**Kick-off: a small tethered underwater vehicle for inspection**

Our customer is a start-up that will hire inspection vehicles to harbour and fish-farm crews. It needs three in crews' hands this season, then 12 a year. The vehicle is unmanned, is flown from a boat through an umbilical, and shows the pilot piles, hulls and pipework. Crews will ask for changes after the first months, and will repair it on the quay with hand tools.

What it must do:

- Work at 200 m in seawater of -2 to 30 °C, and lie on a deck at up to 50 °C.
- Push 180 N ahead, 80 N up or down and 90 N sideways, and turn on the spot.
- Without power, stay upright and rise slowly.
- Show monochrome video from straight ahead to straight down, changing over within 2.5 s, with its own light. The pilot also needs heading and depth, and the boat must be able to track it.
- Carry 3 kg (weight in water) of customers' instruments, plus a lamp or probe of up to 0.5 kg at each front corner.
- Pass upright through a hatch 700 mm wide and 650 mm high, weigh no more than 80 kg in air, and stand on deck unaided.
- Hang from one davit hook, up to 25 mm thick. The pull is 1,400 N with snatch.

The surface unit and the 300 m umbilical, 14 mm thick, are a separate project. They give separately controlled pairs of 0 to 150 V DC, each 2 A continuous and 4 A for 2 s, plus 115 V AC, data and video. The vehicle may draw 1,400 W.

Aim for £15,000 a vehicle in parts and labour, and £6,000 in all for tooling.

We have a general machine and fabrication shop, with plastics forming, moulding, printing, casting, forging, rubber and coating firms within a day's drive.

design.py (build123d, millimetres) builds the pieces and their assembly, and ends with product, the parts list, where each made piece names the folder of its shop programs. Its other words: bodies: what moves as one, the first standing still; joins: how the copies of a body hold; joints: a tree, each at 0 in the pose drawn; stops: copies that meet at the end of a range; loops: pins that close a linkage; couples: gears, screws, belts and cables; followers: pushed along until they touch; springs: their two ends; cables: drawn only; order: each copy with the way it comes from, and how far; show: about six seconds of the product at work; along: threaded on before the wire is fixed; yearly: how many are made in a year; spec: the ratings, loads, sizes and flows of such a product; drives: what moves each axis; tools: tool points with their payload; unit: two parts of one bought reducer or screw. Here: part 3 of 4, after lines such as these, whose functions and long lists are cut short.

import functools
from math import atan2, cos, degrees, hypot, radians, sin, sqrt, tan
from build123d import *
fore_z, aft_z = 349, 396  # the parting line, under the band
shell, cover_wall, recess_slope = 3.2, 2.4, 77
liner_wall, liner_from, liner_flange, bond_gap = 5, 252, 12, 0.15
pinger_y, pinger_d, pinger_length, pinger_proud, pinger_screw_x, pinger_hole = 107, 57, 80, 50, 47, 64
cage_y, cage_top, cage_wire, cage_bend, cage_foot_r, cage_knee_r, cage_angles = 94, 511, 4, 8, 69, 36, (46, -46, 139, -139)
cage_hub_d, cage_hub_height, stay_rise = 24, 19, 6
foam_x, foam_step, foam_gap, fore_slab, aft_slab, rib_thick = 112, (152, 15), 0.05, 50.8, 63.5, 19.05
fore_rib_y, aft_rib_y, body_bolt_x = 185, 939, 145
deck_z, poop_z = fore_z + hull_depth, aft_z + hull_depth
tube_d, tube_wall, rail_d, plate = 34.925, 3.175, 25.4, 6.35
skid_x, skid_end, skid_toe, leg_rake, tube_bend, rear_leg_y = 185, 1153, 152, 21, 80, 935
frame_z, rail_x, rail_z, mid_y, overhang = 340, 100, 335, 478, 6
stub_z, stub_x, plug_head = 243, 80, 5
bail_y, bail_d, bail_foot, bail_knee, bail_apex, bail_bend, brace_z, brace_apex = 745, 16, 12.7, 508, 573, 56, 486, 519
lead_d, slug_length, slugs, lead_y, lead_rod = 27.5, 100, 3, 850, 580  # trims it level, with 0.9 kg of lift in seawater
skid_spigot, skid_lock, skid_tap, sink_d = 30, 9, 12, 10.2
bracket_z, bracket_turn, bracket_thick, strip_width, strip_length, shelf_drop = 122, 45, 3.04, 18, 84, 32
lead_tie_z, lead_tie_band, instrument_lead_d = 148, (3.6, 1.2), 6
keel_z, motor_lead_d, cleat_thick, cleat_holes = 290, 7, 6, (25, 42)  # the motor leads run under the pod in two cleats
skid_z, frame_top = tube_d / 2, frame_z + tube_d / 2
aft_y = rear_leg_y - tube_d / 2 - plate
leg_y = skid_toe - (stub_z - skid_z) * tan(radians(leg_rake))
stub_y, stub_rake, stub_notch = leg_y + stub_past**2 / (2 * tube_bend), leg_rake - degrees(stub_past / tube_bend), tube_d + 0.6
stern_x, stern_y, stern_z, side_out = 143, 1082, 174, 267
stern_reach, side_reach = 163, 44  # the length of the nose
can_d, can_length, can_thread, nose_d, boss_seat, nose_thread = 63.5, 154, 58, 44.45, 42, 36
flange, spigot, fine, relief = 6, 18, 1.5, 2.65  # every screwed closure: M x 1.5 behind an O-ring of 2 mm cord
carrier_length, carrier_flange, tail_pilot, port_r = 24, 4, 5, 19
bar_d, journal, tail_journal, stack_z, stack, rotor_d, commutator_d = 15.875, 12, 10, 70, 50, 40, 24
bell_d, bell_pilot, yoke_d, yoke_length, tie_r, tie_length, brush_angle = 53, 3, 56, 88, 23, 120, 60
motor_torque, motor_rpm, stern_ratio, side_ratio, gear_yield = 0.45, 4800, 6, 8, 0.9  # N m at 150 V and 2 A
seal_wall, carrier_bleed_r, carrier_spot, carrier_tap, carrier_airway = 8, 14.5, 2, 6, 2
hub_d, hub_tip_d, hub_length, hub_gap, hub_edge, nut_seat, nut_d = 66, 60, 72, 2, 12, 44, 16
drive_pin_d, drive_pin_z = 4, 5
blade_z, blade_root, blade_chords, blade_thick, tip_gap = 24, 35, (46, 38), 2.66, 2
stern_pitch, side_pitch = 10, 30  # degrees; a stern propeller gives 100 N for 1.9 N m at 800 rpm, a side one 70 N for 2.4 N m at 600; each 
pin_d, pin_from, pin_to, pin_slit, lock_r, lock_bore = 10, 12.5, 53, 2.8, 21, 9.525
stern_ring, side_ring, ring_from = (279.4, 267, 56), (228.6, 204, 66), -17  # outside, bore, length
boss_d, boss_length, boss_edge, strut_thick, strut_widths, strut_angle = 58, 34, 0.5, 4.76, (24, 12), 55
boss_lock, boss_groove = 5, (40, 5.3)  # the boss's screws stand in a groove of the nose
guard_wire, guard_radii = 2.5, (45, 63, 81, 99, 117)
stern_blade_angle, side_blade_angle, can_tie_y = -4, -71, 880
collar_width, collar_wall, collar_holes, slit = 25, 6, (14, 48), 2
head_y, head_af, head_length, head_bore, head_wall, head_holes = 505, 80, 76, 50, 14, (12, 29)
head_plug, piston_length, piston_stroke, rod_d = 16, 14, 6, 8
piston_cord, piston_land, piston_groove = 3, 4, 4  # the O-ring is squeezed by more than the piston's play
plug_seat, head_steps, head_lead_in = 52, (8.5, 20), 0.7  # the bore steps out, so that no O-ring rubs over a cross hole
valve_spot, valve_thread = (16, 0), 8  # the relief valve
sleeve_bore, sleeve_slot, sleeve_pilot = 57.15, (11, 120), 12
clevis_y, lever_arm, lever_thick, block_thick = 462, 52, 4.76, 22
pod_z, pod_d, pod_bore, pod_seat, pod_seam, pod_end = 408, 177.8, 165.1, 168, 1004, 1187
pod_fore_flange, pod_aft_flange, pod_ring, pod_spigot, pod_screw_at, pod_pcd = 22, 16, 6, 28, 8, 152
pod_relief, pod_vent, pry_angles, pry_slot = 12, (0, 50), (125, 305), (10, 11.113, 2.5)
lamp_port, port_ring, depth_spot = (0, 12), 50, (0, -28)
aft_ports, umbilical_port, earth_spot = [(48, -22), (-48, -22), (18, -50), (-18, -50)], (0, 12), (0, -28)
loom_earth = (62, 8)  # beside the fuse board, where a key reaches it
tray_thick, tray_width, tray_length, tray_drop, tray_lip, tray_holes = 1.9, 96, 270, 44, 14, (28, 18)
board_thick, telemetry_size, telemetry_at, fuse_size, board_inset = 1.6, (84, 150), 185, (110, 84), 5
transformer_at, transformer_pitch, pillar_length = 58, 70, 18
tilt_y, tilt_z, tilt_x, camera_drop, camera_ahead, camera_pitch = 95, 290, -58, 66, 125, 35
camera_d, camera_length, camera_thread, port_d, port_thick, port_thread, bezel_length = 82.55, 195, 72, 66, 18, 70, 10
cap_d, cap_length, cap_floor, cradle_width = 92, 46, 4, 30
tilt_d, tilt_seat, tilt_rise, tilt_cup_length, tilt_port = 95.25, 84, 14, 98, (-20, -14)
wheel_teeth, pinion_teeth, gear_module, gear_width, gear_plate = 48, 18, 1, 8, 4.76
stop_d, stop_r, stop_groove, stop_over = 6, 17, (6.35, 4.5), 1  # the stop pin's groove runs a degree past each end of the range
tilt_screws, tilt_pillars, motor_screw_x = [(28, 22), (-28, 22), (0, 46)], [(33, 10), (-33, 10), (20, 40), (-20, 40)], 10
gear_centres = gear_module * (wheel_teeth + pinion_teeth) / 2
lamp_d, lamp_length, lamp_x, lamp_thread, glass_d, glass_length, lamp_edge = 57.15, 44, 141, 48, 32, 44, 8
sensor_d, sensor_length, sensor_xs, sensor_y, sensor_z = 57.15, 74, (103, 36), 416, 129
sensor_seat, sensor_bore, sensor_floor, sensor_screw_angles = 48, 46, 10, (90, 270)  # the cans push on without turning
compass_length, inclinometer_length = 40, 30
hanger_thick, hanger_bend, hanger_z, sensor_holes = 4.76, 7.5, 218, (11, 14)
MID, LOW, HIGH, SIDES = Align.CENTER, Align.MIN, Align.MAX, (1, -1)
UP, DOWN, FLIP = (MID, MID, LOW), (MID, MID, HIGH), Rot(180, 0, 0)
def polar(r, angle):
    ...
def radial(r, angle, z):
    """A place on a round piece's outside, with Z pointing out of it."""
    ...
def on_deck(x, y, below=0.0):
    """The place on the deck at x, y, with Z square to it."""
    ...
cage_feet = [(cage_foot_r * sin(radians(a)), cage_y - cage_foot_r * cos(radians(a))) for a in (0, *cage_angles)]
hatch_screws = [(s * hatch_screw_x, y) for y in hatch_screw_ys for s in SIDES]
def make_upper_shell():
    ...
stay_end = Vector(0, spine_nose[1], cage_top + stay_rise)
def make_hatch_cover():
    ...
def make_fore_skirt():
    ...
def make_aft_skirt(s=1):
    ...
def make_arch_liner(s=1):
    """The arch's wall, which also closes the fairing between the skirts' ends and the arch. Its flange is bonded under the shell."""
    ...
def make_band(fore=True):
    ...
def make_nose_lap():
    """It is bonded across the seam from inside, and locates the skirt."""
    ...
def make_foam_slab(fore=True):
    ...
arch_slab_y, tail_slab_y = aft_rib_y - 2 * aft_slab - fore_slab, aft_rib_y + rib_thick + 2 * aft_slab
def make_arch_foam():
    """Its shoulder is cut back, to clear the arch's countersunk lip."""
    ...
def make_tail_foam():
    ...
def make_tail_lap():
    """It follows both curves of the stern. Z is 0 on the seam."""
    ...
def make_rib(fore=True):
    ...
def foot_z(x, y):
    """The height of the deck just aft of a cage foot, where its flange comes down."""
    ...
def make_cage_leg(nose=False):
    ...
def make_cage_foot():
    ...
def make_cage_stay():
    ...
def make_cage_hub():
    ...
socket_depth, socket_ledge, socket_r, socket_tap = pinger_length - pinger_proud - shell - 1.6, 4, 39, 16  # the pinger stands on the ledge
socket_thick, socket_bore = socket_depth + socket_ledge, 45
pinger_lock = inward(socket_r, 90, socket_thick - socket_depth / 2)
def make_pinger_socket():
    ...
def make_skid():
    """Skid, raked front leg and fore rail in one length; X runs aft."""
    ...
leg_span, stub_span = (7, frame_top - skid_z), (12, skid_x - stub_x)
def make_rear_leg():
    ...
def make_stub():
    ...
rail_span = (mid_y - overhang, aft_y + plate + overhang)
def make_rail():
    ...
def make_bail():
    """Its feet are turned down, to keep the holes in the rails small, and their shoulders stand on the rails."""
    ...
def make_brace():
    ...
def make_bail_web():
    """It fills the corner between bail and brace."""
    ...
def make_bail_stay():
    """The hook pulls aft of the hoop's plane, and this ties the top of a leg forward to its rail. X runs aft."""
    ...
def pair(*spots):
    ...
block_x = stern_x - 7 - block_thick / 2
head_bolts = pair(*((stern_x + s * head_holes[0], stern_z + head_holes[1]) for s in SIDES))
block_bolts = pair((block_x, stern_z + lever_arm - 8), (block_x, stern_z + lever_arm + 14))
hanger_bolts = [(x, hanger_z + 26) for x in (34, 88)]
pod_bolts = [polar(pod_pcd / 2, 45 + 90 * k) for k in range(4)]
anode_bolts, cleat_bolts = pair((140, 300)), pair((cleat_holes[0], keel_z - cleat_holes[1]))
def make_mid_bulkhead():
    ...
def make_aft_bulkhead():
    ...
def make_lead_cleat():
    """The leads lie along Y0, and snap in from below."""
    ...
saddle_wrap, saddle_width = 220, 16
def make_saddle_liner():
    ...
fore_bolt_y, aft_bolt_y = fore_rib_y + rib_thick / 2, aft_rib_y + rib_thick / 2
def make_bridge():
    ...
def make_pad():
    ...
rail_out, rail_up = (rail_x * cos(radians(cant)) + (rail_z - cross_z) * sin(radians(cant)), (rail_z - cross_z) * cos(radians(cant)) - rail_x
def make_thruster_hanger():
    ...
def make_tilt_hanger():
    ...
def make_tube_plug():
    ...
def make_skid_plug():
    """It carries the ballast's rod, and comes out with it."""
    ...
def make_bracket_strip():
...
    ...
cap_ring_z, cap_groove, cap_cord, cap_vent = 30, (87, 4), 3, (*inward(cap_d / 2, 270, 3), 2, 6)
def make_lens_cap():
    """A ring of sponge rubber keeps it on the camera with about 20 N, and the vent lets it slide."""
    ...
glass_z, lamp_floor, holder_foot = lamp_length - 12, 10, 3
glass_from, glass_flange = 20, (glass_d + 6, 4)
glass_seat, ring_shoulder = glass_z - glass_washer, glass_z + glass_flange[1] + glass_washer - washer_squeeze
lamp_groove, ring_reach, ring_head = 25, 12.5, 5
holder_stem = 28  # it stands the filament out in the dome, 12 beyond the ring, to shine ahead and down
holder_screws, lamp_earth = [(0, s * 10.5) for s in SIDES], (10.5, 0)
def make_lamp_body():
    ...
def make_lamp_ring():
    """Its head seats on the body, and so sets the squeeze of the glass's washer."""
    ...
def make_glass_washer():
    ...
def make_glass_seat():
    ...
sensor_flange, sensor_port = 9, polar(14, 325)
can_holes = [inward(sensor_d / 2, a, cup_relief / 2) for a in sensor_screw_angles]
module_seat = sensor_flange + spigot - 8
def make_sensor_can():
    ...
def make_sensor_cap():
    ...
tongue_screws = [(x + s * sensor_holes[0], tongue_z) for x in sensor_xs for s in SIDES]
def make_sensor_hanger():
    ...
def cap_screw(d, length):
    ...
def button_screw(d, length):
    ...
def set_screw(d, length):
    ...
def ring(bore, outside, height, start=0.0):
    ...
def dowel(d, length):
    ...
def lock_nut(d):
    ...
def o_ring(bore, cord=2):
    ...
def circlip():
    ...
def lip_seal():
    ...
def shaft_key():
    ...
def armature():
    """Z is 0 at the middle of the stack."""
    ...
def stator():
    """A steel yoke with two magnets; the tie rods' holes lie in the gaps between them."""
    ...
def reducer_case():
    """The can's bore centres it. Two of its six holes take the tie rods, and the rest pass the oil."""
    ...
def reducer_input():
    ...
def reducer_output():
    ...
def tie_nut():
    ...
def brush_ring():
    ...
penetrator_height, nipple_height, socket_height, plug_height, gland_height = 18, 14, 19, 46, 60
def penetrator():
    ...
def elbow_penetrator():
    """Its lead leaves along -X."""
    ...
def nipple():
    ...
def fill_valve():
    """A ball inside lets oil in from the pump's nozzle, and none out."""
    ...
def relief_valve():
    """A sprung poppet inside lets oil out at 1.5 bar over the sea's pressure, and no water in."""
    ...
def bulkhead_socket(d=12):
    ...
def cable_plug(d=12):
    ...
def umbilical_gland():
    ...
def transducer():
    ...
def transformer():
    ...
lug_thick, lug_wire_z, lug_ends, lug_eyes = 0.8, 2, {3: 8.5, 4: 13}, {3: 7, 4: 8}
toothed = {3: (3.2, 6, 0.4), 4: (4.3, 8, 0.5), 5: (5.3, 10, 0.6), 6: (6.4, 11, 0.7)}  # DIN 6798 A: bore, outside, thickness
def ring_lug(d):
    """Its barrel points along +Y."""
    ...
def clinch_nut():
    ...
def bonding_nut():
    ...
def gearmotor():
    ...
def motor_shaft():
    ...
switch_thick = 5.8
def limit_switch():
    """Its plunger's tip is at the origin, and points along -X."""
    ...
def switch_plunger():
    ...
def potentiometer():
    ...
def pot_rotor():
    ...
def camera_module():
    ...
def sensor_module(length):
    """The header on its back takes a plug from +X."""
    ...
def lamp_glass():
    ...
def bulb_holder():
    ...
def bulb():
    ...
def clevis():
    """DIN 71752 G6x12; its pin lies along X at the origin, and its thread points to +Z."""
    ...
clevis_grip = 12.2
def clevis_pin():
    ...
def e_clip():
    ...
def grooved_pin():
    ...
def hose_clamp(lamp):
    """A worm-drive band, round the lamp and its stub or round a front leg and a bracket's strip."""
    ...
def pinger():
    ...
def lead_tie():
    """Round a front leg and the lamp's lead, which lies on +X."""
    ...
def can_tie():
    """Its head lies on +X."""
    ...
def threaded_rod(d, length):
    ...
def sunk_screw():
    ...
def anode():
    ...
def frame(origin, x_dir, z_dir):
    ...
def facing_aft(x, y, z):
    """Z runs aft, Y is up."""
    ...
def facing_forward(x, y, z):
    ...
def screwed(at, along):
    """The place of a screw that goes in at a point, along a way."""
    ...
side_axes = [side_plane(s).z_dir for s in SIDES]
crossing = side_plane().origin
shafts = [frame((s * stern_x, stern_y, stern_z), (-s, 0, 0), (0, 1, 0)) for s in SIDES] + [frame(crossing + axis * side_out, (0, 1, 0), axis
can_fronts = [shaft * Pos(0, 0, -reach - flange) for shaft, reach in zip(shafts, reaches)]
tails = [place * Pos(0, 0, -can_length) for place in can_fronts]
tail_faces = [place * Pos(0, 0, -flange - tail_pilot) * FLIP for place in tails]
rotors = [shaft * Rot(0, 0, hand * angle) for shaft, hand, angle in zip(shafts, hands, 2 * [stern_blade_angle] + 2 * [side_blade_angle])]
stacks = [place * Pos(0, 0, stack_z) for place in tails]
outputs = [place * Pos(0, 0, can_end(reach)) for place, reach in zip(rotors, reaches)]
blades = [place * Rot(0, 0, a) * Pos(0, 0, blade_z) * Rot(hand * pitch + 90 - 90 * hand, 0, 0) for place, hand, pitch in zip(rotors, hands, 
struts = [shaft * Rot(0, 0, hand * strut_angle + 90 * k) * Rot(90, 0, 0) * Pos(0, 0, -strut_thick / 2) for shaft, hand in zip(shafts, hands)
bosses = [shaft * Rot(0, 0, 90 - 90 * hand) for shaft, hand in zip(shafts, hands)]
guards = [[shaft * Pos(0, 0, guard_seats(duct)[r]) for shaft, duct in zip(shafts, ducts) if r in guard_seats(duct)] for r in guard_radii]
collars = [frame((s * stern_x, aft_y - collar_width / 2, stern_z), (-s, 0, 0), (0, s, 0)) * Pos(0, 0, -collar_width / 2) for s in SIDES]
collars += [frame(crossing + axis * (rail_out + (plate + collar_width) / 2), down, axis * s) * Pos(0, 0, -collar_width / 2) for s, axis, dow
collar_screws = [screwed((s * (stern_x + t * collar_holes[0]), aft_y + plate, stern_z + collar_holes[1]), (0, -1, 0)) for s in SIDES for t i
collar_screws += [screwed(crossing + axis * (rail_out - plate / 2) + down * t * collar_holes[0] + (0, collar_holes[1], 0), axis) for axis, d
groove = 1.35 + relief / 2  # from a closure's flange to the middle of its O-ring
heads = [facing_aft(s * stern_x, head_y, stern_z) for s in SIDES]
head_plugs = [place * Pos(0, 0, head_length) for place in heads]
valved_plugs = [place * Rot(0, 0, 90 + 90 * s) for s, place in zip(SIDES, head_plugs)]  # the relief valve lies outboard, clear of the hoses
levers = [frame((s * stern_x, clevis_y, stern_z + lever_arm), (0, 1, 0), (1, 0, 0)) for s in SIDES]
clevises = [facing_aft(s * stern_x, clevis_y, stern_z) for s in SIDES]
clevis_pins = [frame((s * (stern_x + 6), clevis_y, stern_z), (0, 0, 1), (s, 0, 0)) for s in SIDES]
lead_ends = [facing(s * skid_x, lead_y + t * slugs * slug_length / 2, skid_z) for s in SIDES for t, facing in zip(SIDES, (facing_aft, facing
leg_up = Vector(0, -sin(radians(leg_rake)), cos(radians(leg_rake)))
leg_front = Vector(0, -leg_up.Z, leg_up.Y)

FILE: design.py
stubs = [frame((s * skid_x, stub_y, stub_z), (-s, 0, 0), (0, *polar(1, 90 + stub_rake))) for s in SIDES]
tube_ends = [place * Pos(stub_span[1], 0, 0) * Rot(0, 90, 0) for place in stubs] + [facing(s * rail_x, y, rail_z) for facing, y in zip((facing_forward, facing_aft), rail_span) for s in SIDES]
brackets = [frame((s * skid_x, leg_y + (stub_z - bracket_z) * tan(radians(leg_rake)), bracket_z), Vector(-s, 0, 0) * cos(radians(bracket_turn)) + leg_front * sin(radians(bracket_turn)), leg_up) for s in SIDES]
shelves = [place * Pos(tube_d / 2 + bracket_thick, 0, -shelf_drop) for place in brackets]
swivels = [place * Pos(shelf_pivot - 6, 0, bracket_thick) * Rot(0, 0, 90 + 90 * s) for s, place in zip(SIDES, shelves)]

pod_front, pod_joint, pod_back = facing_aft(0, pod_from, pod_z), facing_aft(0, pod_seam, pod_z), facing_forward(0, pod_end - pod_aft_flange, pod_z)
lamp_socket, depth_port, *fore_sockets = [pod_front * Pos(*spot, -pod_fore_flange) * FLIP for spot in (lamp_port, depth_spot, *fore_ports)]
aft_sockets = [pod_back * Pos(*spot, -pod_aft_flange) * FLIP for spot in aft_ports]
cleats = [facing_aft(0, aft_y + plate, keel_z) * Rot(0, 0, 180), facing_aft(0, pod_end, keel_z)]
umbilical = pod_back * Pos(*umbilical_port, -pod_aft_flange) * FLIP
carrier_bleeds = [place * screwed(*carrier_bleed) for place in bosses]
bleeds = [*(place * screwed(*nose_bleed) for place in bosses[:2]), *(place * screwed(*head_bleed) for place in heads), pod_back * Pos(*pod_vent, -pod_aft_flange) * FLIP]
pod_seals = [pod_front * Pos(0, 0, pod_spigot - 7), *(pod_joint * Pos(0, 0, s * (pod_ring / 2 + pod_spigot - 7)) for s in (-1, 1)), pod_back * Pos(0, 0, pod_spigot - 7)]
pod_screw_places = [place * radial(pod_d / 2, a, z) for place, z in ((pod_front, pod_screw_at), (pod_joint, -pod_ring / 2 - pod_screw_at), (pod_joint, pod_ring / 2 + pod_screw_at), (pod_back, pod_screw_at)) for a in pod_screw_angles]
tray = Pos(0, pod_from, pod_z - tray_drop)
standoff = 8
earth_seats = [pod_back * Pos(*earth_spot), pod_back * Pos(*loom_earth), tray * Pos(*tray_earth, tray_thick)]
earth_lugs = [earth_seats[seat] * Pos(0, 0, toothed[4][2] + k * lug_thick) * Rot(0, 0, a) for seat, k, a in ((0, 0, 0), (0, 1, 180), (1, 0, 180), (2, 0, 180))]  # umbilical, motors, loom, tray
pod_bolt_places = [screwed((x, mid_y, pod_z + z), (0, 1, 0)) for x, z in pod_bolts]
anode_seats = [facing_aft(x, aft_y + plate, z) for x, z in anode_bolts]

tilt = frame((tilt_x, tilt_y, tilt_z), (0, -1, 0), (-1, 0, 0))
tilt_case, tilt_motor = tilt * Pos(0, tilt_rise, 0), tilt * Pos(0, gear_centres, plate_z + gear_plate)
pinion = tilt * Pos(0, gear_centres, gear_z)
plate_top = tilt * Pos(0, 0, plate_z + gear_plate)
switches = [plate_top * place for place in limits]
tilt_screw_places = [tilt * Pos(*spot, -plate) * FLIP for spot in tilt_screws]
cup_screws = [tilt_case * Pos(0, 0, flange) * screwed(*hole) for hole in cup_holes]
camera = facing_aft(0, tilt_y, tilt_z) * Rot(-camera_pitch, 0, 0) * Pos(0, -camera_drop, cap_floor - camera_ahead)
cradle, camera_back = camera * Pos(0, 0, camera_ahead - cap_floor - cradle_width / 2), camera * Pos(0, 0, camera_length) * Rot(0, 180, 0)
lamp = frame((lamp_x, stub_y, stub_z - (rail_d + lamp_d) / 2), (0, 0, 1), (-1, 0, 0))
lamp_elbow = frame(lamp.position, leg_up, (1, 0, 0))
lamp_inside = lamp_elbow * FLIP * Pos(0, 0, lamp_floor)
bond_seats = [*(place * Pos(*motor_earth, bell_z) * Rot(0, 0, -27.5) for place in tails), lamp_inside * Pos(*lamp_earth) * Rot(0, 0, 90)]  # each lug faces its cable's port
bonds = [place * Pos(0, 0, toothed[3][2]) for place in bond_seats]
leg_tie = frame((skid_x, leg_y + (stub_z - lead_tie_z) * tan(radians(leg_rake)), lead_tie_z), (-1, 0, 0), leg_up)
sensors = [facing_aft(x, sensor_y, sensor_z) for x in sensor_xs]
can_screws = [place * Pos(0, 0, sensor_flange) * screwed(*hole) for place in sensors for hole in can_holes]
cage = Pos(0, cage_y, cage_top)
socket_top = deck_z - shell - 1.6
pinger_socket = Pos(0, pinger_y, socket_top - socket_thick)


def slabs(y, z, thick):
    """A port and a starboard slab that fill from y aft."""
    return [facing_forward(0, y + thick, z), facing_aft(0, y, z)]


fore_slabs = [place for k in range(-2, 5) for place in slabs(fore_rib_y + k * fore_slab + rib_thick * (k >= 0), fore_z, fore_slab)]
aft_slabs = [place for k in range(-2, 2) for place in slabs(aft_rib_y + k * aft_slab + rib_thick * (k >= 0), aft_z, aft_slab)]
body_bolts = [Pos(s * body_bolt_x, y, frame_top) * FLIP for y in (fore_bolt_y, aft_bolt_y) for s in SIDES]

if __name__ == "__main__":
    assembly = Compound(children=[
        *[Pos(s * skid_x, 0, 0) * Rot(0, 0, 90) * make_skid() for s in SIDES],  # Skid
        *[frame((s * skid_x, rear_leg_y, skid_z), (0, 0, 1), (0, 1, 0)) * make_rear_leg() for s in SIDES],  # Rear leg
        *[place * make_stub() for place in stubs],  # Stub
        *[Pos(s * rail_x, 0, rail_z) * Rot(0, 0, 90) * make_rail() for s in SIDES],  # Rail
        facing_forward(0, mid_y + plate, 0) * make_mid_bulkhead(),  # Mid bulkhead-1
        facing_forward(0, aft_y + plate, 0) * make_aft_bulkhead(),  # Aft bulkhead-1
        Pos(0, 0, frame_top) * make_bridge(),  # Bridge-1
        *[Pos(s * skid_x, rear_leg_y, frame_top + plate / 2) * Rot(0, 90 - 90 * s, 0) * Pos(0, 0, -plate / 2) * make_pad() for s in SIDES],  # Pad
        *[frame(crossing + axis * rail_out, (0, 1, 0), axis * s) * Pos(0, 0, -plate / 2) * make_thruster_hanger() for s, axis in zip(SIDES, side_axes)],  # Thruster hanger
        tilt * Pos(0, 0, -plate) * make_tilt_hanger(),  # Tilt hanger-1
        Pos(0, bail_y, 0) * make_bail(),  # Bail-1
        Pos(0, bail_y, 0) * make_brace(),  # Bail brace-1
        *[frame((0, bail_y, 0), (s, 0, 0), (0, -s, 0)) * Pos(0, 0, -plate / 2) * make_bail_web() for s in SIDES],  # Bail web
        *[frame((s * rail_x - plate / 2, 0, 0), (0, 1, 0), (1, 0, 0)) * make_bail_stay() for s in SIDES],  # Bail stay
        *[facing_aft(s * skid_x, skid_end, skid_z) * make_skid_plug() for s in SIDES],  # Skid plug
        *[Pos(s * skid_x, skid_end - skid_lock, tube_d - (sink_d - 8.96) / 2) * sunk_screw() for s in SIDES],  # Skid screw
        *[place * make_tube_plug() for place in tube_ends],  # Tube plug
        *[facing_aft(s * skid_x, skid_end - skid_spigot + skid_tap - 2, skid_z) * threaded_rod(6, lead_rod) for s in SIDES],  # Ballast rod
        *[place * Pos(0, 0, -k * slug_length) * ring(7, lead_d, slug_length, -slug_length) for place in lead_ends[::2] for k in range(slugs)],  # Ballast
        *[place * ring(6.4, 12, 1.6) for place in lead_ends],  # Ballast washer
        *[place * Pos(0, 0, 1.6) * lock_nut(6) for place in lead_ends],  # Ballast nut
        *[place * ring(*toothed[6]) for place in anode_seats],  # Anode washer
        *[place * Pos(0, 0, toothed[6][2]) * anode() for place in anode_seats],  # Anode
        *[screwed((x, aft_y, z), (0, 1, 0)) * button_screw(6, 16) for x, z in anode_bolts],  # Anode screw
        facing_aft(0, aft_y + plate / 2, pod_z) * Rot(0, 0, 270 - saddle_wrap / 2) * make_saddle_liner(),  # Saddle liner-1
        *[place * Plane.YZ.offset(tube_d / 2).location * make_bracket_strip() for place in brackets],  # Bracket strip
        *[place * make_bracket_shelf() for place in shelves],  # Bracket shelf
        *[place * make_bracket_swivel() for place in swivels],  # Bracket swivel
        *[place * Pos(0, 0, bracket_thick) * button_screw(5, 16) for place in swivels],  # Swivel screw
        *[place * Pos(0, 0, -bracket_thick) * FLIP * lock_nut(5) for place in swivels],  # Swivel nut
        *[place * hose_clamp(False) for place in brackets],  # Leg clamp
        leg_tie * lead_tie(),  # Cable tie-1

        *[place * make_long_nose() for place in bosses[:2]],  # Long nose
        *[place * make_nose(side_reach) for place in bosses[2:]],  # Short nose
        *[place * make_seal_carrier() for place in bosses],  # Seal carrier
        *[place * Pos(0, 0, -carrier_flange - groove) * o_ring(nose_thread - 1) for place in shafts],  # Carrier O-ring
        *[place * Pos(0, 0, -seal_wall) * FLIP * lip_seal() for place in shafts],  # Shaft seal
        *[place * ring(3.6, 7.5, 1) for place in carrier_bleeds],  # Carrier bleed seal
        *[place * Pos(0, 0, 1) * button_screw(3, 6) for place in carrier_bleeds],  # Carrier bleed screw
        *[place * ring(4.5, 7, 1) for place in bleeds],  # Bleed seal
        *[place * Pos(0, 0, 1) * button_screw(4, 6) for place in bleeds],  # Bleed screw
        *[place * make_motor_can() for place in tails],  # Motor can
        *[place * o_ring(can_thread - 1) for front, tail in zip(can_fronts, tails) for place in (front * Pos(0, 0, -groove), tail * Pos(0, 0, groove))],  # Can O-ring
        *[place * stator() for place in tails],  # Stator
        *[place * Pos(*spot, reducer_face - 1) * threaded_rod(4, tie_length) for place in tails for spot in tie_spots],  # Tie rod
        *[place * Pos(*spot, reducer_face - tie_pocket) * tie_nut() for place in tails for spot in tie_spots],  # Tie nut
        *[place * reducer_case() for place in tails[:2]],  # Stern reducer
        *[place * reducer_input() for place in tails[:2]],  # Stern reducer input
        *[place * reducer_output() for place in outputs[:2]],  # Stern reducer output
        *[place * reducer_case() for place in tails[2:]],  # Side reducer
        *[place * reducer_input() for place in tails[2:]],  # Side reducer input
        *[place * reducer_output() for place in outputs[2:]],  # Side reducer output
        *[place * make_rotor_shaft() for place in tails],  # Rotor shaft
        *[place * make_tail_cap() for place in tails],  # Tail cap
        *[place * Pos(0, 0, bell_z) * brush_ring() for place in tails],  # Brush ring
        *[place * Pos(*spot, bell_z + 3) * cap_screw(3, 8) for place in tails for spot in brush_screws],  # Brush screw
        *[place * Pos(port_r, 0, 0) * penetrator() for place in tail_faces],  # Motor penetrator
        *[place * Pos(-port_r, 0, 0) * nipple() for place in tail_faces],  # Motor nipple
        *[place * Pos(0, 0, bearing_z) * ring(19, 32, 10) for place in shafts],  # Thrust bearing outer
        *[place * Pos(0, 0, bearing_z) * ring(journal, 18.4, 10) for place in shafts],  # Thrust bearing inner
        *[place * Pos(0, 0, bell_z - 6) * ring(14.4, 22, 6) for place in tails],  # Tail bearing outer
        *[place * Pos(0, 0, bell_z - 6) * ring(tail_journal, 13.8, 6) for place in tails],  # Tail bearing inner
        *[place * make_shaft(stern_reach) for place in rotors[:2]],  # Long shaft
        *[place * make_shaft(side_reach) for place in rotors[2:]],  # Short shaft
        *[place * shaft_key() for place in stacks],  # Armature key
        *[place * armature() for place in stacks],  # Armature
        *[place * Pos(0, 0, bearing_z + 10) * circlip() for place in rotors],  # Circlip
        *[place * radial(-12, 0, drive_pin_z) * dowel(drive_pin_d, 24) for place in rotors],  # Drive pin
        *[place * make_hub() for place in rotors],  # Hub
        *[place * Pos(0, 0, nut_seat + 2) * make_hub_nut() for place in rotors],  # Hub nut
        *[place * Pos(0, 0, hub_top) * set_screw(4, 12) for place in rotors],  # Jam screw

        *[place * Rot(0, 90, 0) * make_blade_pin(stern_pitch) for place in blades[:6]],  # Stern blade pin
        *[place * Rot(0, 90, 0) * make_blade_pin(side_pitch) for place in blades[6:]],  # Side blade pin
        *[place * Pos(0, 0, -blade_thick / 2) * make_blade(stern_ring) for place in blades[:6]],  # Stern blade
        *[place * Pos(0, 0, -blade_thick / 2) * make_blade(side_ring) for place in blades[6:]],  # Side blade
        *[place * Pos(*polar(lock_r, a), blade_z + pin_d / 2 - dimple_depth + 16) * set_screw(5, 16) for place in rotors for a in blade_angles],  # Blade screw
        *[place * make_duct(stern_ring) for place in shafts[:2]],  # Stern ring
        *[place * make_duct(side_ring) for place in shafts[2:]],  # Side duct
        *[place * make_duct_boss() for place in bosses],  # Duct boss
        *[place * screwed(*screw) * Pos(0, 0, boss_groove[0] / 2 + 8 - boss_d / 2) * set_screw(5, 8) for place in bosses for screw in boss_screws],  # Boss screw
        *[place * make_strut(stern_ring) for place in struts[:8]],  # Stern strut
        *[place * make_strut(side_ring) for place in struts[8:]],  # Side strut
        *[place * make_guard_wire(guard_radii[0]) for place in guards[0]],  # Guard wire A
        *[place * make_guard_wire(guard_radii[1]) for place in guards[1]],  # Guard wire B
        *[place * make_guard_wire(guard_radii[2]) for place in guards[2]],  # Guard wire C
        *[place * make_guard_wire(guard_radii[3]) for place in guards[3]],  # Guard wire D
        *[place * make_guard_wire(guard_radii[4]) for place in guards[4]],  # Guard wire E
        *[place * make_thruster_collar() for place in collars],  # Thruster collar
        *[place * pinch_place(can_d, 0, collar_width) * cap_screw(5, 20) for place in collars],  # Pinch screw
        *[place * cap_screw(6, 20) for place in collar_screws],  # Collar screw
        *[frame((s * stern_x, can_tie_y, stern_z), (-s, 0, 0), (0, 1, 0)) * can_tie() for s in SIDES],  # Can tie

        *[place * make_head() for place in heads],  # Compensator head
        *[place * make_rod_bush() for place in heads],  # Rod bush
        *[place * make_head_plug() for place in valved_plugs],  # Head plug
        *[place * Pos(*valve_spot, sleeve_pilot) * relief_valve() for place in valved_plugs],  # Relief valve
        *[place * Pos(0, 0, 2.35 + relief / 2 - head_plug) * o_ring(plug_seat - 3) for place in head_plugs],  # Plug O-ring
        *[place * screwed(*lock) * Pos(0, 0, plug_seat / 2 + 11 - head_af / 2) * set_screw(5, 12) for place in heads for lock in head_locks],  # Plug screw
        *[place * screwed(*oil_filler) * ring(5.7, 9, 1) for place in heads],  # Filler seal
        *[place * screwed(*oil_filler) * Pos(0, 0, 1) * fill_valve() for place in heads],  # Fill valve
        *[place * Pos(*spot, sleeve_pilot) * nipple() for place in head_plugs for spot in nipple_spots],  # Head nipple
        *[place * Pos(0, 0, piston_z) * make_piston() for place in heads],  # Piston
        *[place * Pos(0, 0, piston_z + piston_land + piston_groove / 2) * o_ring(piston_root, piston_cord) for place in heads],  # Piston O-ring
        *[place * Pos(0, 0, head_wall) * make_piston_spring() for place in heads],  # Piston spring
        *[place * make_piston_rod() for place in heads],  # Piston rod
        *[place * clevis() for place in clevises],  # Clevis
        *[place * clevis_pin() for place in clevis_pins],  # Clevis pin
        *[place * Pos(0, 0, -clevis_grip - 0.72) * e_clip() for place in clevis_pins],  # Clevis clip
        *[place * Pos(0, 0, -lever_thick / 2) * make_level_lever() for place in levers],  # Level lever
        *[place * Pos(0, 0, s * (block_x - stern_x) - block_thick / 2) * make_lever_block() for s, place in zip(SIDES, levers)],  # Lever block
        *[place * Rot(90 - 90 * s, 0, 0) * Pos(0, 0, lever_thick / 2 + 0.6) * grooved_pin() for s, place in zip(SIDES, levers)],  # Lever pin
        *[place * Pos(*block_mark, s * (block_x + block_thick / 2 - stern_x)) * Rot(90 - 90 * s, 0, 0) * button_screw(6, 16) for s, place in zip(SIDES, levers)],  # Mark screw
        *[screwed((x, mid_y + plate, z), (0, -1, 0)) * cap_screw(5, 20) for x, z in block_bolts],  # Block screw
        *[Pos(s * stern_x, head_y + head_length, stern_z) * Rot(0, 0, 90) * Rot(90 - 90 * s, 0, 0) * make_sleeve() for s in SIDES],  # Sleeve
        *[place * radial(can_d / 2, a, sleeve_pilot / 2) * button_screw(4, 10) for place in head_plugs for a in (90, 270)],  # Sleeve screw
        *[facing_aft(x, mid_y + plate, z) * make_head_spacer() for x, z in head_bolts],  # Head spacer
        *[screwed((x, mid_y, z), (0, 1, 0)) * cap_screw(6, 40) for x, z in head_bolts],  # Head screw

        pod_front * make_pod_fore_cap(),  # Pod fore cap-1
        pod_front * make_pod_tube("main"),  # Pod main tube-1
        pod_joint * make_pod_coupling(),  # Pod coupling-1
        pod_joint * Pos(0, 0, pod_ring / 2) * make_pod_tube("aft"),  # Pod aft tube-1
        pod_back * make_pod_aft_cap(),  # Pod aft cap-1
        *[place * o_ring(int(pod_root), 3) for place in pod_seals],  # Pod O-ring
        *[place * ring(*toothed[5]) for place in pod_screw_places],  # Pod washer
        *[place * Pos(0, 0, toothed[5][2]) * button_screw(5, 12) for place in pod_screw_places],  # Pod screw
        *[place * ring(*toothed[6]) for place in pod_bolt_places],  # Pod bolt washer
        *[place * Pos(0, 0, toothed[6][2]) * cap_screw(6, 20) for place in pod_bolt_places],  # Pod bolt
        *[place * bulkhead_socket() for place in fore_sockets + aft_sockets],  # Socket
        *[place * cable_plug() for place in fore_sockets + aft_sockets],  # Plug
        lamp_socket * bulkhead_socket(16),  # Lamp socket-1
        lamp_socket * cable_plug(16),  # Lamp plug-1
        depth_port * transducer(),  # Depth transducer-1
        umbilical * umbilical_gland(),  # Umbilical gland-1
        *[place * make_lead_cleat() for place in cleats],  # Lead cleat
        *[cleats[0] * Pos(*spot, cleat_thick) * cap_screw(5, 20) for spot in pair(cleat_holes)],  # Cleat bolt
        *[cleats[0] * Pos(*spot, -plate) * FLIP * lock_nut(5) for spot in pair(cleat_holes)],  # Cleat nut
        *[cleats[1] * Pos(*spot, cleat_thick) * cap_screw(5, 16) for spot in pair(cleat_holes)],  # Cleat screw
        *[place * ring_lug(4) for place in earth_lugs],  # Earth lug
        *[place * ring(*toothed[4]) for place in earth_seats],  # Earth lock washer
        *[place * Pos(0, 0, lug_thick) * button_screw(4, 10) for place in earth_lugs[1:]],  # Earth screw
        tray * make_tray(),  # Tray-1
        *[pod_front * Pos(*spot, tray_thick) * button_screw(4, 10) for spot in tray_taps],  # Tray screw
        *[tray * Pos(*spot, 0) * ring(3, 4.2, standoff) for spot in tray_standoffs],  # Standoff
        *[tray * Pos(*spot, 0) * FLIP * clinch_nut() for spot in clinch_spots],  # Clinch nut
        tray * Pos(0, transformer_at, tray_thick) * transformer(),  # Transformer-1
        *[tray * Pos(*spot, tray_thick + 1.5) * button_screw(4, 10) for spot in transformer_screws],  # Transformer screw
        tray * Pos(0, telemetry_at, standoff) * make_telemetry_board(),  # Telemetry board-1
        *[tray * Pos(*spot, standoff + board_thick) * cap_screw(3, 8) for spot in tray_standoffs],  # Board screw
        pod_back * Pos(0, 0, pillar_length) * make_fuse_board(),  # Fuse board-1
        *[place * make_pillar() for place in [pod_back * Pos(*spot, 0) for spot in fuse_taps] + [tilt * Pos(*spot, base_top) for spot in tilt_pillars]],  # Pillar
        *[place * cap_screw(4, 30) for place in [pod_back * Pos(*spot, pillar_length + board_thick) for spot in fuse_taps] + [tilt * Pos(*spot, plate_z + gear_plate) for spot in tilt_pillars]],  # Pillar screw

        tilt_case * make_tilt_base(),  # Tilt base-1
        tilt_case * Pos(0, 0, flange) * make_tilt_cup(),  # Tilt cup-1
        tilt_case * Pos(0, 0, flange + cup_groove + relief / 2) * o_ring(tilt_seat - 3),  # Tilt O-ring-1
        *[place * button_screw(4, 12) for place in cup_screws],  # Cup screw
        tilt_case * Pos(*tilt_port, flange + tilt_cup_length) * penetrator(),  # Tilt penetrator-1
        tilt * Pos(0, 0, 7) * FLIP * lip_seal(),  # Tilt seal-1
        tilt * Pos(0, 0, base_top) * FLIP * make_tilt_bush(16),  # Long bush-1
        tilt * Pos(0, 0, plate_z) * make_tilt_bush(4),  # Short bush-1
        tilt * Pos(0, 0, plate_z) * make_gear_plate(),  # Gear plate-1
        tilt * Rot(0, 0, -camera_pitch) * make_tilt_shaft(),  # Tilt shaft-1
        tilt * Pos(0, 0, gear_z) * make_tilt_wheel(),  # Tilt wheel-1
        tilt * radial(-10, 0, gear_z + wheel_pin_z) * dowel(wheel_pin_d, 20),  # Wheel pin-1
        tilt * Pos(*stop_spot, base_top - stop_groove[1] + 0.5) * dowel(stop_d, 30),  # Stop pin-1
        tilt_motor * gearmotor(),  # Tilt motor-1
        pinion * Pos(0, 0, 1) * motor_shaft(),  # Tilt motor shaft-1
        pinion * make_tilt_pinion(),  # Tilt pinion-1
        pinion * screwed(*pinion_screw) * Pos(0, 0, -0.5) * set_screw(3, 4),  # Pinion screw-1
        *[tilt * Pos(*spot, plate_z) * FLIP * cap_screw(3, 10) for spot in motor_screws],  # Motor screw
        plate_top * potentiometer(),  # Potentiometer-1
        plate_top * Rot(0, 0, -camera_pitch) * pot_rotor(),  # Potentiometer rotor-1
        *[plate_top * Pos(*spot, 2) * cap_screw(2, 6) for spot in pot_screws],  # Potentiometer screw
        *[place * limit_switch() for place in switches],  # Limit switch
        *[place * switch_plunger() for place in switches],  # Switch plunger
        *[plate_top * Pos(*spot, switch_thick) * cap_screw(2, 10) for spot in switch_screws],  # Switch screw
        *[place * ring(*toothed[5]) for place in tilt_screw_places],  # Tilt washer
        *[place * Pos(0, 0, toothed[5][2]) * cap_screw(5, 16) for place in tilt_screw_places],  # Tilt screw
        cradle * make_cradle(),  # Cradle-1
        cradle * pinch_place(camera_d, -90, cradle_width) * cap_screw(5, 20),  # Cradle screw-1
        cradle * screwed(*cradle_lock) * set_screw(6, 10),  # Cradle lock-1
        camera * make_camera_tube(),  # Camera tube-1
        camera * Pos(0, 0, bezel_length) * make_camera_port(),  # Camera port-1
        camera * Pos(0, 0, bezel_length + 9 + relief / 2) * o_ring(port_d - 3),  # Port O-ring-1
        camera * make_camera_bezel(),  # Camera bezel-1
        camera_back * make_camera_tail(),  # Camera tail-1
        camera_back * Pos(0, 0, groove) * o_ring(camera_thread - 1),  # Camera O-ring-1
        camera_back * Pos(0, 0, spigot) * camera_module(),  # Camera module-1
        *[camera_back * screwed(*screw) * set_screw(4, 5) for screw in module_screws],  # Module screw
        camera_back * Pos(0, 0, -flange) * FLIP * penetrator(),  # Camera penetrator-1
        camera * make_lens_cap(),  # Lens cap-1
        camera * Pos(0, 0, cap_ring_z + cap_groove[1] / 2) * o_ring(cap_groove[0] - 2 * cap_cord, cap_cord),  # Cap O-ring-1

        lamp_elbow * FLIP * make_lamp_body(),  # Lamp body-1
        lamp * Pos(0, 0, lamp_length) * make_lamp_ring(),  # Lamp ring-1
        lamp * lamp_glass(),  # Lamp glass-1
        lamp * Pos(0, 0, glass_seat) * make_glass_seat(),  # Glass seat-1
        lamp * Pos(0, 0, glass_z + glass_flange[1]) * make_glass_washer(),  # Glass washer-1
        lamp * Pos(0, 0, lamp_groove + relief / 2) * o_ring(glass_d - 1),  # Lamp O-ring-1
        lamp_inside * bulb_holder(),  # Bulb holder-1
        *[lamp_inside * Pos(*spot, holder_foot) * cap_screw(3, 8) for spot in holder_screws],  # Holder screw
        lamp_inside * Pos(0, 0, holder_stem) * bulb(),  # Bulb-1
        *[place * ring_lug(3) for place in bonds],  # Bonding lug
        *[place * ring(*toothed[3]) for place in bond_seats],  # Bonding washer
        *[place * Pos(0, 0, lug_thick) * ring(3.2, 7, 0.5) for place in bonds],  # Lug washer
        *[place * Pos(0, 0, lug_thick + 0.5) * cap_screw(3, 6) for place in bonds],  # Bonding screw
        lamp_elbow * elbow_penetrator(),  # Lamp penetrator-1
        lamp * Pos(0, 0, lamp_length / 2) * hose_clamp(True),  # Lamp clamp-1
        Pos() * make_sensor_hanger(),  # Sensor hanger-1
        *[screwed((x, mid_y - hanger_thick, z), (0, 1, 0)) * cap_screw(5, 20) for x, z in hanger_bolts],  # Hanger screw
        *[facing_aft(x, mid_y + plate, z) * lock_nut(5) for x, z in hanger_bolts],  # Hanger nut
        *[place * make_sensor_cap() for place in sensors],  # Sensor cap
        *[place * Pos(0, 0, sensor_flange) * make_sensor_can() for place in sensors],  # Sensor can
        *[place * Pos(0, 0, sensor_flange + cup_groove + relief / 2) * o_ring(sensor_seat - 3) for place in sensors],  # Sensor O-ring
        *[place * button_screw(4, 12) for place in can_screws],  # Can screw
        *[place * Pos(*sensor_port, sensor_flange + sensor_length) * penetrator() for place in sensors],  # Sensor penetrator
        sensors[0] * Pos(0, 0, module_seat) * sensor_module(compass_length),  # Compass-1
        sensors[1] * Pos(0, 0, module_seat) * sensor_module(inclinometer_length),  # Inclinometer-1
        *[screwed((x, sensor_y - hanger_thick, z), (0, 1, 0)) * button_screw(4, 16) for x, z in tongue_screws],  # Sensor screw

        Pos() * make_upper_shell(),  # Upper shell-1
        Pos(0, 0, -bond_gap) * make_fore_skirt(),  # Fore skirt-1
        Pos(0, 0, -bond_gap) * make_aft_skirt(1),  # Port skirt-1
        Pos(0, 0, -bond_gap) * make_aft_skirt(-1),  # Starboard skirt-1
        Pos() * make_arch_liner(1),  # Port arch-1
        Pos() * make_arch_liner(-1),  # Starboard arch-1
        Pos(0, 0, fore_z) * make_band(True),  # Fore band-1
        *[Pos(0, 0, aft_z) * Rot(0, 90 - 90 * s, 0) * make_band(False) for s in SIDES],  # Aft band
        Pos(0, 0, fore_z) * make_nose_lap(),  # Nose lap-1
        *[Pos(0, 0, aft_z) * Rot(0, 90 - 90 * s, 0) * make_tail_lap() for s in SIDES],  # Tail lap
        *[place * make_rib(True) for place in slabs(fore_rib_y, fore_z, rib_thick)],  # Fore rib
        *[place * make_rib(False) for place in slabs(aft_rib_y, aft_z, rib_thick)],  # Aft rib
        *[place * make_foam_slab(True) for place in fore_slabs],  # Fore foam
        *[place * make_foam_slab(False) for place in aft_slabs],  # Aft foam
        *[place * make_tail_foam() for place in slabs(tail_slab_y, aft_z, aft_slab)],  # Tail foam
        *[place * make_arch_foam() for place in slabs(arch_slab_y, aft_z, fore_slab)],  # Arch foam
        *[place * ring(8.4, 16, 1.6) for place in body_bolts],  # Body washer
        *[place * Pos(0, 0, 1.6) * cap_screw(8, 30) for place in body_bolts],  # Body bolt
        Pos() * make_hatch_cover(),  # Hatch cover-1
        *[on_deck(*spot, cover_wall + shell) * bonding_nut() for spot in hatch_screws],  # Cover nut
        *[on_deck(*spot) * button_screw(4, 12) for spot in hatch_screws],  # Cover screw
        Pos(0, pinger_y, deck_z + pinger_proud) * pinger(),  # Pinger-1
        pinger_socket * make_pinger_socket(),  # Pinger socket-1
        pinger_socket * screwed(*pinger_lock) * Pos(0, 0, pinger_d / 2 + 10 - socket_r) * set_screw(5, 10),  # Pinger lock-1
        *[Pos(s * pinger_screw_x, pinger_y, z) * ring(6.4, 12, 1.6) for z in (socket_top, deck_z) for s in SIDES],  # Pinger washer
        *[Pos(s * pinger_screw_x, pinger_y, deck_z + 1.6) * cap_screw(6, 20) for s in SIDES],  # Pinger screw
        cage * make_cage_hub(),  # Cage hub-1
        cage * Rot(0, 0, -90) * make_cage_leg(True),  # Cage nose leg-1
        *[cage * Rot(0, 0, a - 90) * make_cage_leg(False) for a in cage_angles],  # Cage leg
        *[Pos(*spot, foot_z(*spot)) * make_cage_foot() for spot in cage_feet],  # Cage foot
        facing_aft(0, cage_y - cage_hub_d / 2, stay_end.Z) * make_cage_stay(),  # Cage stay-1
        cage * Pos(0, 0, stay_rise + cage_wire / 2 + 6) * set_screw(3, 6),  # Stay screw-1
    ])


def copies(name, *numbers):
    return [f"{name}-{n}" for n in numbers or (1,)]


def thread(male, d, pitch, start, end):
    start, end = ([0, 0, v] if isinstance(v, (int, float)) else list(v) for v in (start, end))
    return {"male": male, "d": d, "pitch": pitch, "from": start, "to": end}


def made(material, finish, *names, **more):
    return {name: {"folder": name.lower().replace(" ", "_"), "material": material, "finish": finish, **more} for name in names}


def standard(size, *names, finish="stainless steel"):
    return {name: {"bought": size, "finish": finish} for name in names}


def bought(title, material, finish, grams, *names, **more):
    return {name: {"bought": title, "material": material, "finish": finish, "grams": grams, **more} for name in names}


AL, AL_SHEET, SS, POM = "aluminium 6061-T6", "aluminium 5052-H32", "stainless steel 316", "acetal (POM)"
YELLOW, WHITE, CREAM, SLATE, STEEL, RUBBER = "#e3c200 paint", "#ece8d6 paint", "#e6dcb4 plastic", "#2a2833 paint", "stainless steel", "black rubber"
ANODISED = "black anodised"
MOTOR = f"frameless brushed DC motor 150 V 2 A 225 W {motor_torque} N m {motor_rpm} rpm, for oil"


def plug_thread(d, tip, way=1):
    return thread(True, d, fine, tip, tip + way * (spigot - 8))


def mouth_thread(d, mouth, way=1):
    return thread(False, d, fine, mouth + way * 7, mouth + way * (spigot + 2))


def nose_threads(reach):
    return [plug_thread(can_thread, -reach - flange - spigot), thread(False, nose_thread, fine, -carrier_flange - 7, relief - carrier_length)]


def shaft_thread():
    return [thread(True, 10, 1.5, nut_seat + 18, nut_seat + 3)]


pieces = {
    **made(AL, WHITE, "Skid", "Rear leg", "Stub", "Rail", "Bail", "Bail brace", "Tube plug"),
    **made(AL, WHITE, "Skid plug", threads=[thread(False, 6, 1, -skid_spigot, skid_tap - skid_spigot)]),
    **made(AL_SHEET, WHITE, "Mid bulkhead", "Aft bulkhead", "Bridge", "Pad", "Thruster hanger", "Tilt hanger", "Bail web", "Bail stay"),
    **made("rubber EPDM", RUBBER, "Saddle liner", "Fore band", "Aft band"),
    **made(SS, STEEL, "Bracket strip", "Bracket shelf", "Bracket swivel", "Stern blade pin", "Side blade pin", "Side blade", "Level lever", "Head spacer", "Rotor shaft", "Tilt shaft", "Cage nose leg", "Cage leg", "Cage foot", "Cage stay"),
    **made(SS, "blackened steel", "Stern blade"),
    **made(AL, ANODISED, "Long nose", threads=nose_threads(stern_reach)),
    **made(AL, ANODISED, "Short nose", threads=nose_threads(side_reach)),
    **made(AL, ANODISED, "Seal carrier", threads=[thread(True, nose_thread, fine, -carrier_length, -carrier_flange - 8)]),
    **made(AL, ANODISED, "Motor can", threads=[mouth_thread(can_thread, 0), mouth_thread(can_thread, can_length, -1)]),
    **made(AL, ANODISED, "Tail cap", threads=[plug_thread(can_thread, spigot, -1)]),
    **made(SS, STEEL, "Long shaft", "Short shaft", threads=shaft_thread()),
    **made(SS, STEEL, "Hub nut", threads=[thread(False, 10, 1.5, 0, 18), thread(False, 4, 0.7, nut_length, nut_length - nut_crown)]),
    **made(POM, CREAM, "Hub", "Lever block", "Long bush", "Short bush", "Pinger socket"),
    **made(POM, CREAM, "Rod bush", threads=[thread(True, bush_thread, fine, head_wall - 1, relief)]),
    **made("ABS", CREAM, "Cage hub"),
    **made(POM, "black plastic", "Lead cleat"),
    **made(AL, SLATE, "Stern ring", "Side duct", "Duct boss"),
    **made(AL_SHEET, SLATE, "Stern strut", "Side strut", set=True),
    **made("stainless spring steel 301", SLATE, *(f"Guard wire {letter}" for letter in "ABCDE")),
    **made(AL_SHEET, SLATE, "Sensor hanger"),
    **made(AL, "anodised aluminium", "Thruster collar"),
    **made(AL, ANODISED, "Compensator head", threads=[thread(False, bush_thread, fine, 0, head_wall)]),
    **made(AL, ANODISED, "Head plug", "Sleeve", "Pod fore cap", "Pod main tube", "Pod coupling", "Pod aft tube", "Pod aft cap", "Cradle", "Tilt base", "Tilt cup"),
    **made(POM, CREAM, "Piston", threads=[thread(False, 6, 1, -piston_boss, piston_tap - piston_boss)]),
    **made("stainless steel 304", STEEL, "Piston spring"),
    **made(SS, STEEL, "Piston rod", threads=[thread(True, 6, 1, rod_span[0] - 10, rod_span[0] - 2), thread(True, 6, 1, rod_span[1] + 15, rod_span[1] + 2)]),
    **made(AL_SHEET, "aluminium", "Tray", "Gear plate"),
    **made(AL, "aluminium", "Pillar"),
    **made("FR4", "green", "Telemetry board", "Fuse board"),
    **made("brass C360", "brass", "Tilt wheel"),
    **made(SS, STEEL, "Tilt pinion"),
    **made(AL, "#39424f paint", "Camera tube", threads=[thread(False, port_thread, fine, 0, port_z - relief), mouth_thread(camera_thread, camera_length, -1)]),
    **made("acrylic", "clear", "Camera port"),
    **made(AL, ANODISED, "Camera bezel", threads=[thread(True, port_thread, fine, 0, bezel_length)]),
    **made(AL, ANODISED, "Camera tail", threads=[plug_thread(camera_thread, spigot, -1)]),
    **made("HDPE", "black plastic", "Lens cap"),
    **made(AL, ANODISED, "Lamp body", threads=[thread(False, lamp_thread, fine, lamp_length, glass_seat + relief)]),
    **made(AL, ANODISED, "Lamp ring", threads=[thread(True, lamp_thread, fine, -ring_reach, -relief)]),
    **made("PTFE", "white plastic", "Glass seat"),
    **made("silicone", "red rubber", "Glass washer"),
    **made("ABS", CREAM, "Sensor cap"),
    **made(POM, "black plastic", "Sensor can"),
    **made("ABS", YELLOW, "Upper shell", "Fore skirt", "Port skirt", "Starboard skirt", "Hatch cover"),
    **made("PA12", YELLOW, "Port arch", "Starboard arch"),
    **made("ABS", "white plastic", "Nose lap"),
    **made("PA12", "white plastic", "Tail lap"),
    **made("ABS", "#6b5d2a plastic", "Fore rib", "Aft rib"),
    **made("foam", "#6b5d2a plastic", "Fore foam", "Aft foam", "Tail foam", "Arch foam"),  # rigid closed-cell PVC subsea foam of 250 kg/m3: it crushes at 50 bar, and works at 20

    **standard("ISO4762 M2x6", "Potentiometer screw"),
    **standard("ISO4762 M2x10", "Switch screw"),
    **standard("ISO4762 M3x6", "Bonding screw"),
    **standard("ISO4762 M3x8", "Brush screw", "Board screw", "Holder screw"),
    **standard("ISO4762 M3x10", "Motor screw"),
    **standard("ISO4762 M4x30", "Pillar screw"),
    **standard("ISO4762 M5x16", "Tilt screw", "Cleat screw"),
    **standard("ISO4762 M5x20", "Pinch screw", "Cradle screw", "Block screw", "Hanger screw", "Cleat bolt"),
    **standard("ISO4762 M6x20", "Collar screw", "Pod bolt", "Pinger screw"),
    **standard("ISO4762 M6x40", "Head screw"),
    **standard("ISO4762 M8x30", "Body bolt"),
    **standard("ISO7380 M3x6", "Carrier bleed screw"),
    **standard("ISO7380 M4x10", "Sleeve screw", "Tray screw", "Transformer screw", "Earth screw"),
    **standard("ISO7380 M4x12", "Cover screw", "Cup screw", "Can screw"),
    **standard("ISO7380 M4x16", "Sensor screw"),
    **standard("ISO7380 M4x6", "Bleed screw"),
    **standard("ISO7380 M5x12", "Pod screw"),
    **standard("ISO7380 M5x16", "Swivel screw"),
    **standard("ISO7380 M6x16", "Anode screw"),
    **standard("ISO7380 M6x16", "Mark screw", finish="blackened steel"),
    **standard("ISO4026 M3x4", "Pinion screw"),
    **standard("ISO4026 M3x6", "Stay screw"),
    **standard("ISO4026 M4x5", "Module screw"),
    **standard("ISO4026 M4x12", "Jam screw"),
    **standard("ISO4026 M5x8", "Boss screw"),
    **standard("ISO4026 M5x10", "Pinger lock"),
    **standard("ISO4026 M5x12", "Plug screw"),
    **standard("ISO4026 M5x16", "Blade screw"),
    **standard("ISO4026 M6x10", "Cradle lock"),
    **standard("ISO10642 M4x12", "Skid screw"),
    **standard(f"ROD M6x{lead_rod}", "Ballast rod"),
    **standard(f"ROD M4x{tie_length}", "Tie rod"),
    **standard("ISO4032 M4", "Tie nut"),
    **standard("ISO7040 M5", "Swivel nut", "Hanger nut", "Cleat nut"),
    **standard("ISO7040 M6", "Ballast nut"),
    **bought("serrated lock washer DIN 6798 A M4", SS, STEEL, 0.15, "Earth lock washer"),
    **bought("serrated lock washer DIN 6798 A M3", SS, STEEL, 0.05, "Bonding washer"),
    **bought("serrated lock washer DIN 6798 A M5", SS, STEEL, 0.25, "Pod washer", "Tilt washer"),
    **bought("serrated lock washer DIN 6798 A M6", SS, STEEL, 0.35, "Pod bolt washer", "Anode washer"),
    **bought("crimp ring lug M4 for 2.5 mm2", "copper", "tin", 0.9, "Earth lug"),
    **bought("crimp ring lug M3 for 1 mm2", "copper", "tin", 0.4, "Bonding lug"),

    **standard("ISO7089 M3", "Lug washer"),
    **standard("ISO7089 M6", "Pinger washer", "Ballast washer"),
    **standard("ISO7089 M8", "Body washer"),
    **standard("ISO2338 4x20", "Wheel pin"),
    **standard("ISO2338 4x24", "Drive pin"),
    **standard("ISO2338 6x30", "Stop pin"),
    **standard("DIN6799 4", "Clevis clip"),
    **bought("headed pin 6 x 12 with a groove, for a DIN 71752 clevis, A4", SS, STEEL, 4, "Clevis pin"),
    **bought("round-head grooved pin ISO 8746 6x30 A4", SS, STEEL, 8, "Lever pin"),
    **bought("bonded seal M5, 5.7 x 9 x 1, stainless with NBR", SS, STEEL, 0.3, "Filler seal"),
    **bought("bonded seal M4, 4.5 x 7 x 1, stainless with NBR", SS, STEEL, 0.2, "Bleed seal"),
    **bought("bonded seal M3, 3.6 x 7.5 x 1, stainless with NBR", SS, STEEL, 0.2, "Carrier bleed seal"),
    **bought("relief valve M8x1 with sealing washer, opens at 1.5 bar, A4", SS, STEEL, 11, "Relief valve", threads=[thread(True, valve_thread, 1, 0, -8)]),
    **bought("oil filling nipple M5 with ball check valve, A4", SS, STEEL, 2, "Fill valve", threads=[thread(True, 5, 0.8, 0, -7)]),
    **standard("STANDOFF M3x8", "Standoff"),
    **standard("CLINCH M4", "Clinch nut"),
    **standard("BEARING 6201", "Thrust bearing outer", "Thrust bearing inner", finish="steel"),
    **standard("BEARING 6900", "Tail bearing outer", "Tail bearing inner", finish="steel"),
    **{name: {"bought": f"ORING {bore}x{cord}", "finish": RUBBER, "material": "rubber NBR"} for name, bore, cord in (
        ("Carrier O-ring", nose_thread - 1, 2), ("Can O-ring", can_thread - 1, 2), ("Plug O-ring", plug_seat - 3, 2), ("Piston O-ring", piston_root, piston_cord), ("Pod O-ring", int(pod_root), 3), ("Tilt O-ring", tilt_seat - 3, 2),
        ("Port O-ring", port_d - 3, 2), ("Camera O-ring", camera_thread - 1, 2), ("Sensor O-ring", sensor_seat - 3, 2))},
    "Lamp O-ring": {"bought": f"ORING {glass_d - 1}x2", "finish": RUBBER, "material": "rubber FKM"},
    **bought(f"ring of sponge rubber cord {cap_cord} mm, bore {cap_groove[0] - 2 * cap_cord}", "foam", RUBBER, 0.8, "Cap O-ring"),
    **bought("pressure rotary lip seal 12x24x7 NBR, stainless spring, 5 bar", "rubber NBR", RUBBER, 4, "Shaft seal"),  # one to a shaft, with its lip toward the oil
    **bought("pressure rotary lip seal 12x24x7 NBR, stainless spring, 35 bar when slow", "rubber NBR", RUBBER, 5, "Tilt seal"),
    **bought("circlip DIN 471 12x1", "stainless spring steel 301", STEEL, 0.5, "Circlip", flexible=True),
    **bought("parallel key DIN 6885 A 4x4x24", "stainless steel 316", STEEL, 3, "Armature key"),
    **bought(MOTOR, "steel", "blackened steel", 500, "Stator"),
    **bought(MOTOR, "copper", "copper", 490, "Armature"),
    **{name: piece for kind, ratio in (("Stern", stern_ratio), ("Side", side_ratio)) for part, grams in (("", 310), (" input", 15), (" output", 95))
       for name, piece in bought(f"planetary reducer {ratio}:1, 56 mm, 4 N m, 10 N m peak, hollow shafts in ball bearings, open for an oil bath", "steel", "steel", grams, f"{kind} reducer{part}").items()},
    **bought("brush ring with two sprung carbon brushes 6 A", "bakelite", "brown plastic", 25, "Brush ring"),
    **bought("cable penetrator M12x1.5 with O-ring, 70 bar", SS, RUBBER, 14, "Motor penetrator", "Tilt penetrator", "Camera penetrator", "Sensor penetrator", threads=[thread(True, 12, 1.5, 0, -9)]),
    **bought("moulded right-angle cable penetrator M12x1.5 with O-ring, 70 bar", "rubber FKM", RUBBER, 8, "Lamp penetrator", threads=[thread(True, 12, 1.5, 0, -9)]),
    **bought("hose fitting M6 for 6 x 4 tube, with sealing washer and union nut", SS, STEEL, 7, "Motor nipple", "Head nipple", threads=[thread(True, 6, 1, 0, -6)]),
    **bought("keyed bulkhead socket M12x1.5, 300 V 10 A, 70 bar", SS, STEEL, 32, "Socket", threads=[thread(True, 12, 1.5, 0, -15), thread(True, 15, 1, socket_height, 8)]),
    **bought("keyed underwater plug with locking sleeve, 300 V 10 A", POM, "black plastic", 18, "Plug", threads=[thread(False, 15, 1, 8, socket_height)]),
    **bought("keyed bulkhead socket M16x1.5, 3 poles, 300 V 10 A, 70 bar", SS, STEEL, 55, "Lamp socket", threads=[thread(True, 16, 1.5, 0, -15), thread(True, 19, 1, socket_height, 8)]),  # no other plug fits it
    **bought("keyed underwater plug with M19 locking sleeve, 3 poles, 300 V 10 A", POM, "black plastic", 26, "Lamp plug", threads=[thread(False, 19, 1, 8, socket_height)]),
    **bought("pressure transducer 0 to 40 bar, M12x1.5", SS, STEEL, 65, "Depth transducer", threads=[thread(True, 12, 1.5, 0, -15)]),
    **bought("umbilical gland M20x1.5 with strength-member grip, 70 bar", SS, STEEL, 160, "Umbilical gland", threads=[thread(True, 20, 1.5, 0, -15)]),
    **bought("transformer 115 V to 16 V 25 VA with thermal fuse", "steel", "blackened steel", 620, "Transformer"),
    **bought("DC gear motor 12 V 5 W 190:1 20 rpm 1.3 N m, with a slip clutch set to 2 N m", "steel", "zinc steel", 140, "Tilt motor", threads=[thread(False, 3, 0.5, (s * motor_screw_x, 0, 0), (s * motor_screw_x, 0, 6)) for s in SIDES]),
    **bought("DC gear motor 12 V 5 W 190:1 20 rpm 1.3 N m, with a slip clutch set to 2 N m", "steel", "steel", 6, "Tilt motor shaft"),  # a knock on the camera slips it
    **bought("hollow-shaft potentiometer 10k for a 6 mm D shaft", "PA6-GF30", "blue plastic", 4, "Potentiometer", "Potentiometer rotor"),
    **bought("sub-miniature plunger limit switch 1 A", "PA6-GF30", "black plastic", 1, "Limit switch"),
    **bought("sub-miniature plunger limit switch 1 A", "PA6-GF30", "red plastic", 0.05, "Switch plunger"),
    **bought("monochrome vidicon camera module 12 V 4 W with 8 mm lens", AL, "black plastic", 480, "Camera module"),
    **bought("borosilicate lamp dome 32 x 68, flanged", "glass", "clear", 50, "Lamp glass"),
    **bought("ceramic pillar bulb holder G6.35 250 V, 32 high", "ceramic", "white plastic", 16, "Bulb holder"),
    **bought("halogen bulb G6.35 115 V 150 W", "glass", "clear", 8, "Bulb"),
    **bought("worm-drive hose clip 32-50 A4", SS, STEEL, 11, "Leg clamp", flexible=True),
    **bought("worm-drive hose clip 60-80 A4", SS, STEEL, 17, "Lamp clamp", flexible=True),
    **bought("cable tie 3.6 x 200", "PA6", CREAM, 0.8, "Cable tie", flexible=True),
    **bought("cable tie 3.6 x 250", "PA6", CREAM, 1.2, "Can tie", flexible=True),
    **bought("clevis DIN 71752 G6x12 A4", SS, STEEL, 16, "Clevis", threads=[thread(False, 6, 1, clevis_length, 12)]),
    **bought("fluxgate compass module 12 V", "ABS", "grey plastic", 45, "Compass"),
    **bought("two-axis inclinometer module 12 V", "ABS", "grey plastic", 35, "Inclinometer"),
    **bought("acoustic tracking pinger 27 kHz 12 V, 600 m", "PVC", "#33322e plastic", 330, "Pinger"),
    **bought("bonding nut M4 on an 18 mm disc, A4", SS, STEEL, 3, "Cover nut", threads=[thread(False, 4, 0.7, 0, -5.2)]),
    **bought("lead ballast slug 27.5 x 100, bored 7", "lead", "grey paint", 630, "Ballast"),
    **bought("zinc button anode 38 x 10, M6", "zinc", "zinc", 70, "Anode", threads=[thread(False, 6, 1, 0, 10)]),
}

# For each thruster, numbered 1 to 4: its name, and the copies whose names differ between stern and side
UNITS = [(n + 1, title, *(f"{kind}-{n % 2 + 1}" for kind in (("Long nose", "Long shaft", "Stern ring") if n < 2 else ("Short nose", "Short shaft", "Side duct"))))
         for n, title in enumerate(("port stern propeller", "starboard stern propeller", "port side propeller", "starboard side propeller"))]
PISTONS, LIMITS = [(1, "port"), (2, "starboard")], [(1, "upper limit"), (2, "lower limit")]


def share(name, n, each):
    """The n-th unit's copies, where every unit has so many."""
    return copies(name, *range(each * (n - 1) + 1, each * n + 1))


def unit_blades(n, part=""):
    return share(f"Stern blade{part}", n, 3) if n < 3 else share(f"Side blade{part}", n - 2, 3)


def unit_struts(n):
    return share("Stern strut", n, 4) if n < 3 else share("Side strut", n - 2, 4)


def unit_guards(n):
    return [f"Guard wire {letter}-{n}" for letter in ("ABCDE" if n < 3 else "ABC")]


def each(n, *names):
    return [f"{name}-{n}" for name in names]


def reducer(n, part=""):
    return f"Stern reducer{part}-{n}" if n < 3 else f"Side reducer{part}-{n - 2}"


ROTORS = [(n, title, title.replace("propeller", "rotor"), stern_ratio if n < 3 else side_ratio) for n, title, *_ in UNITS]
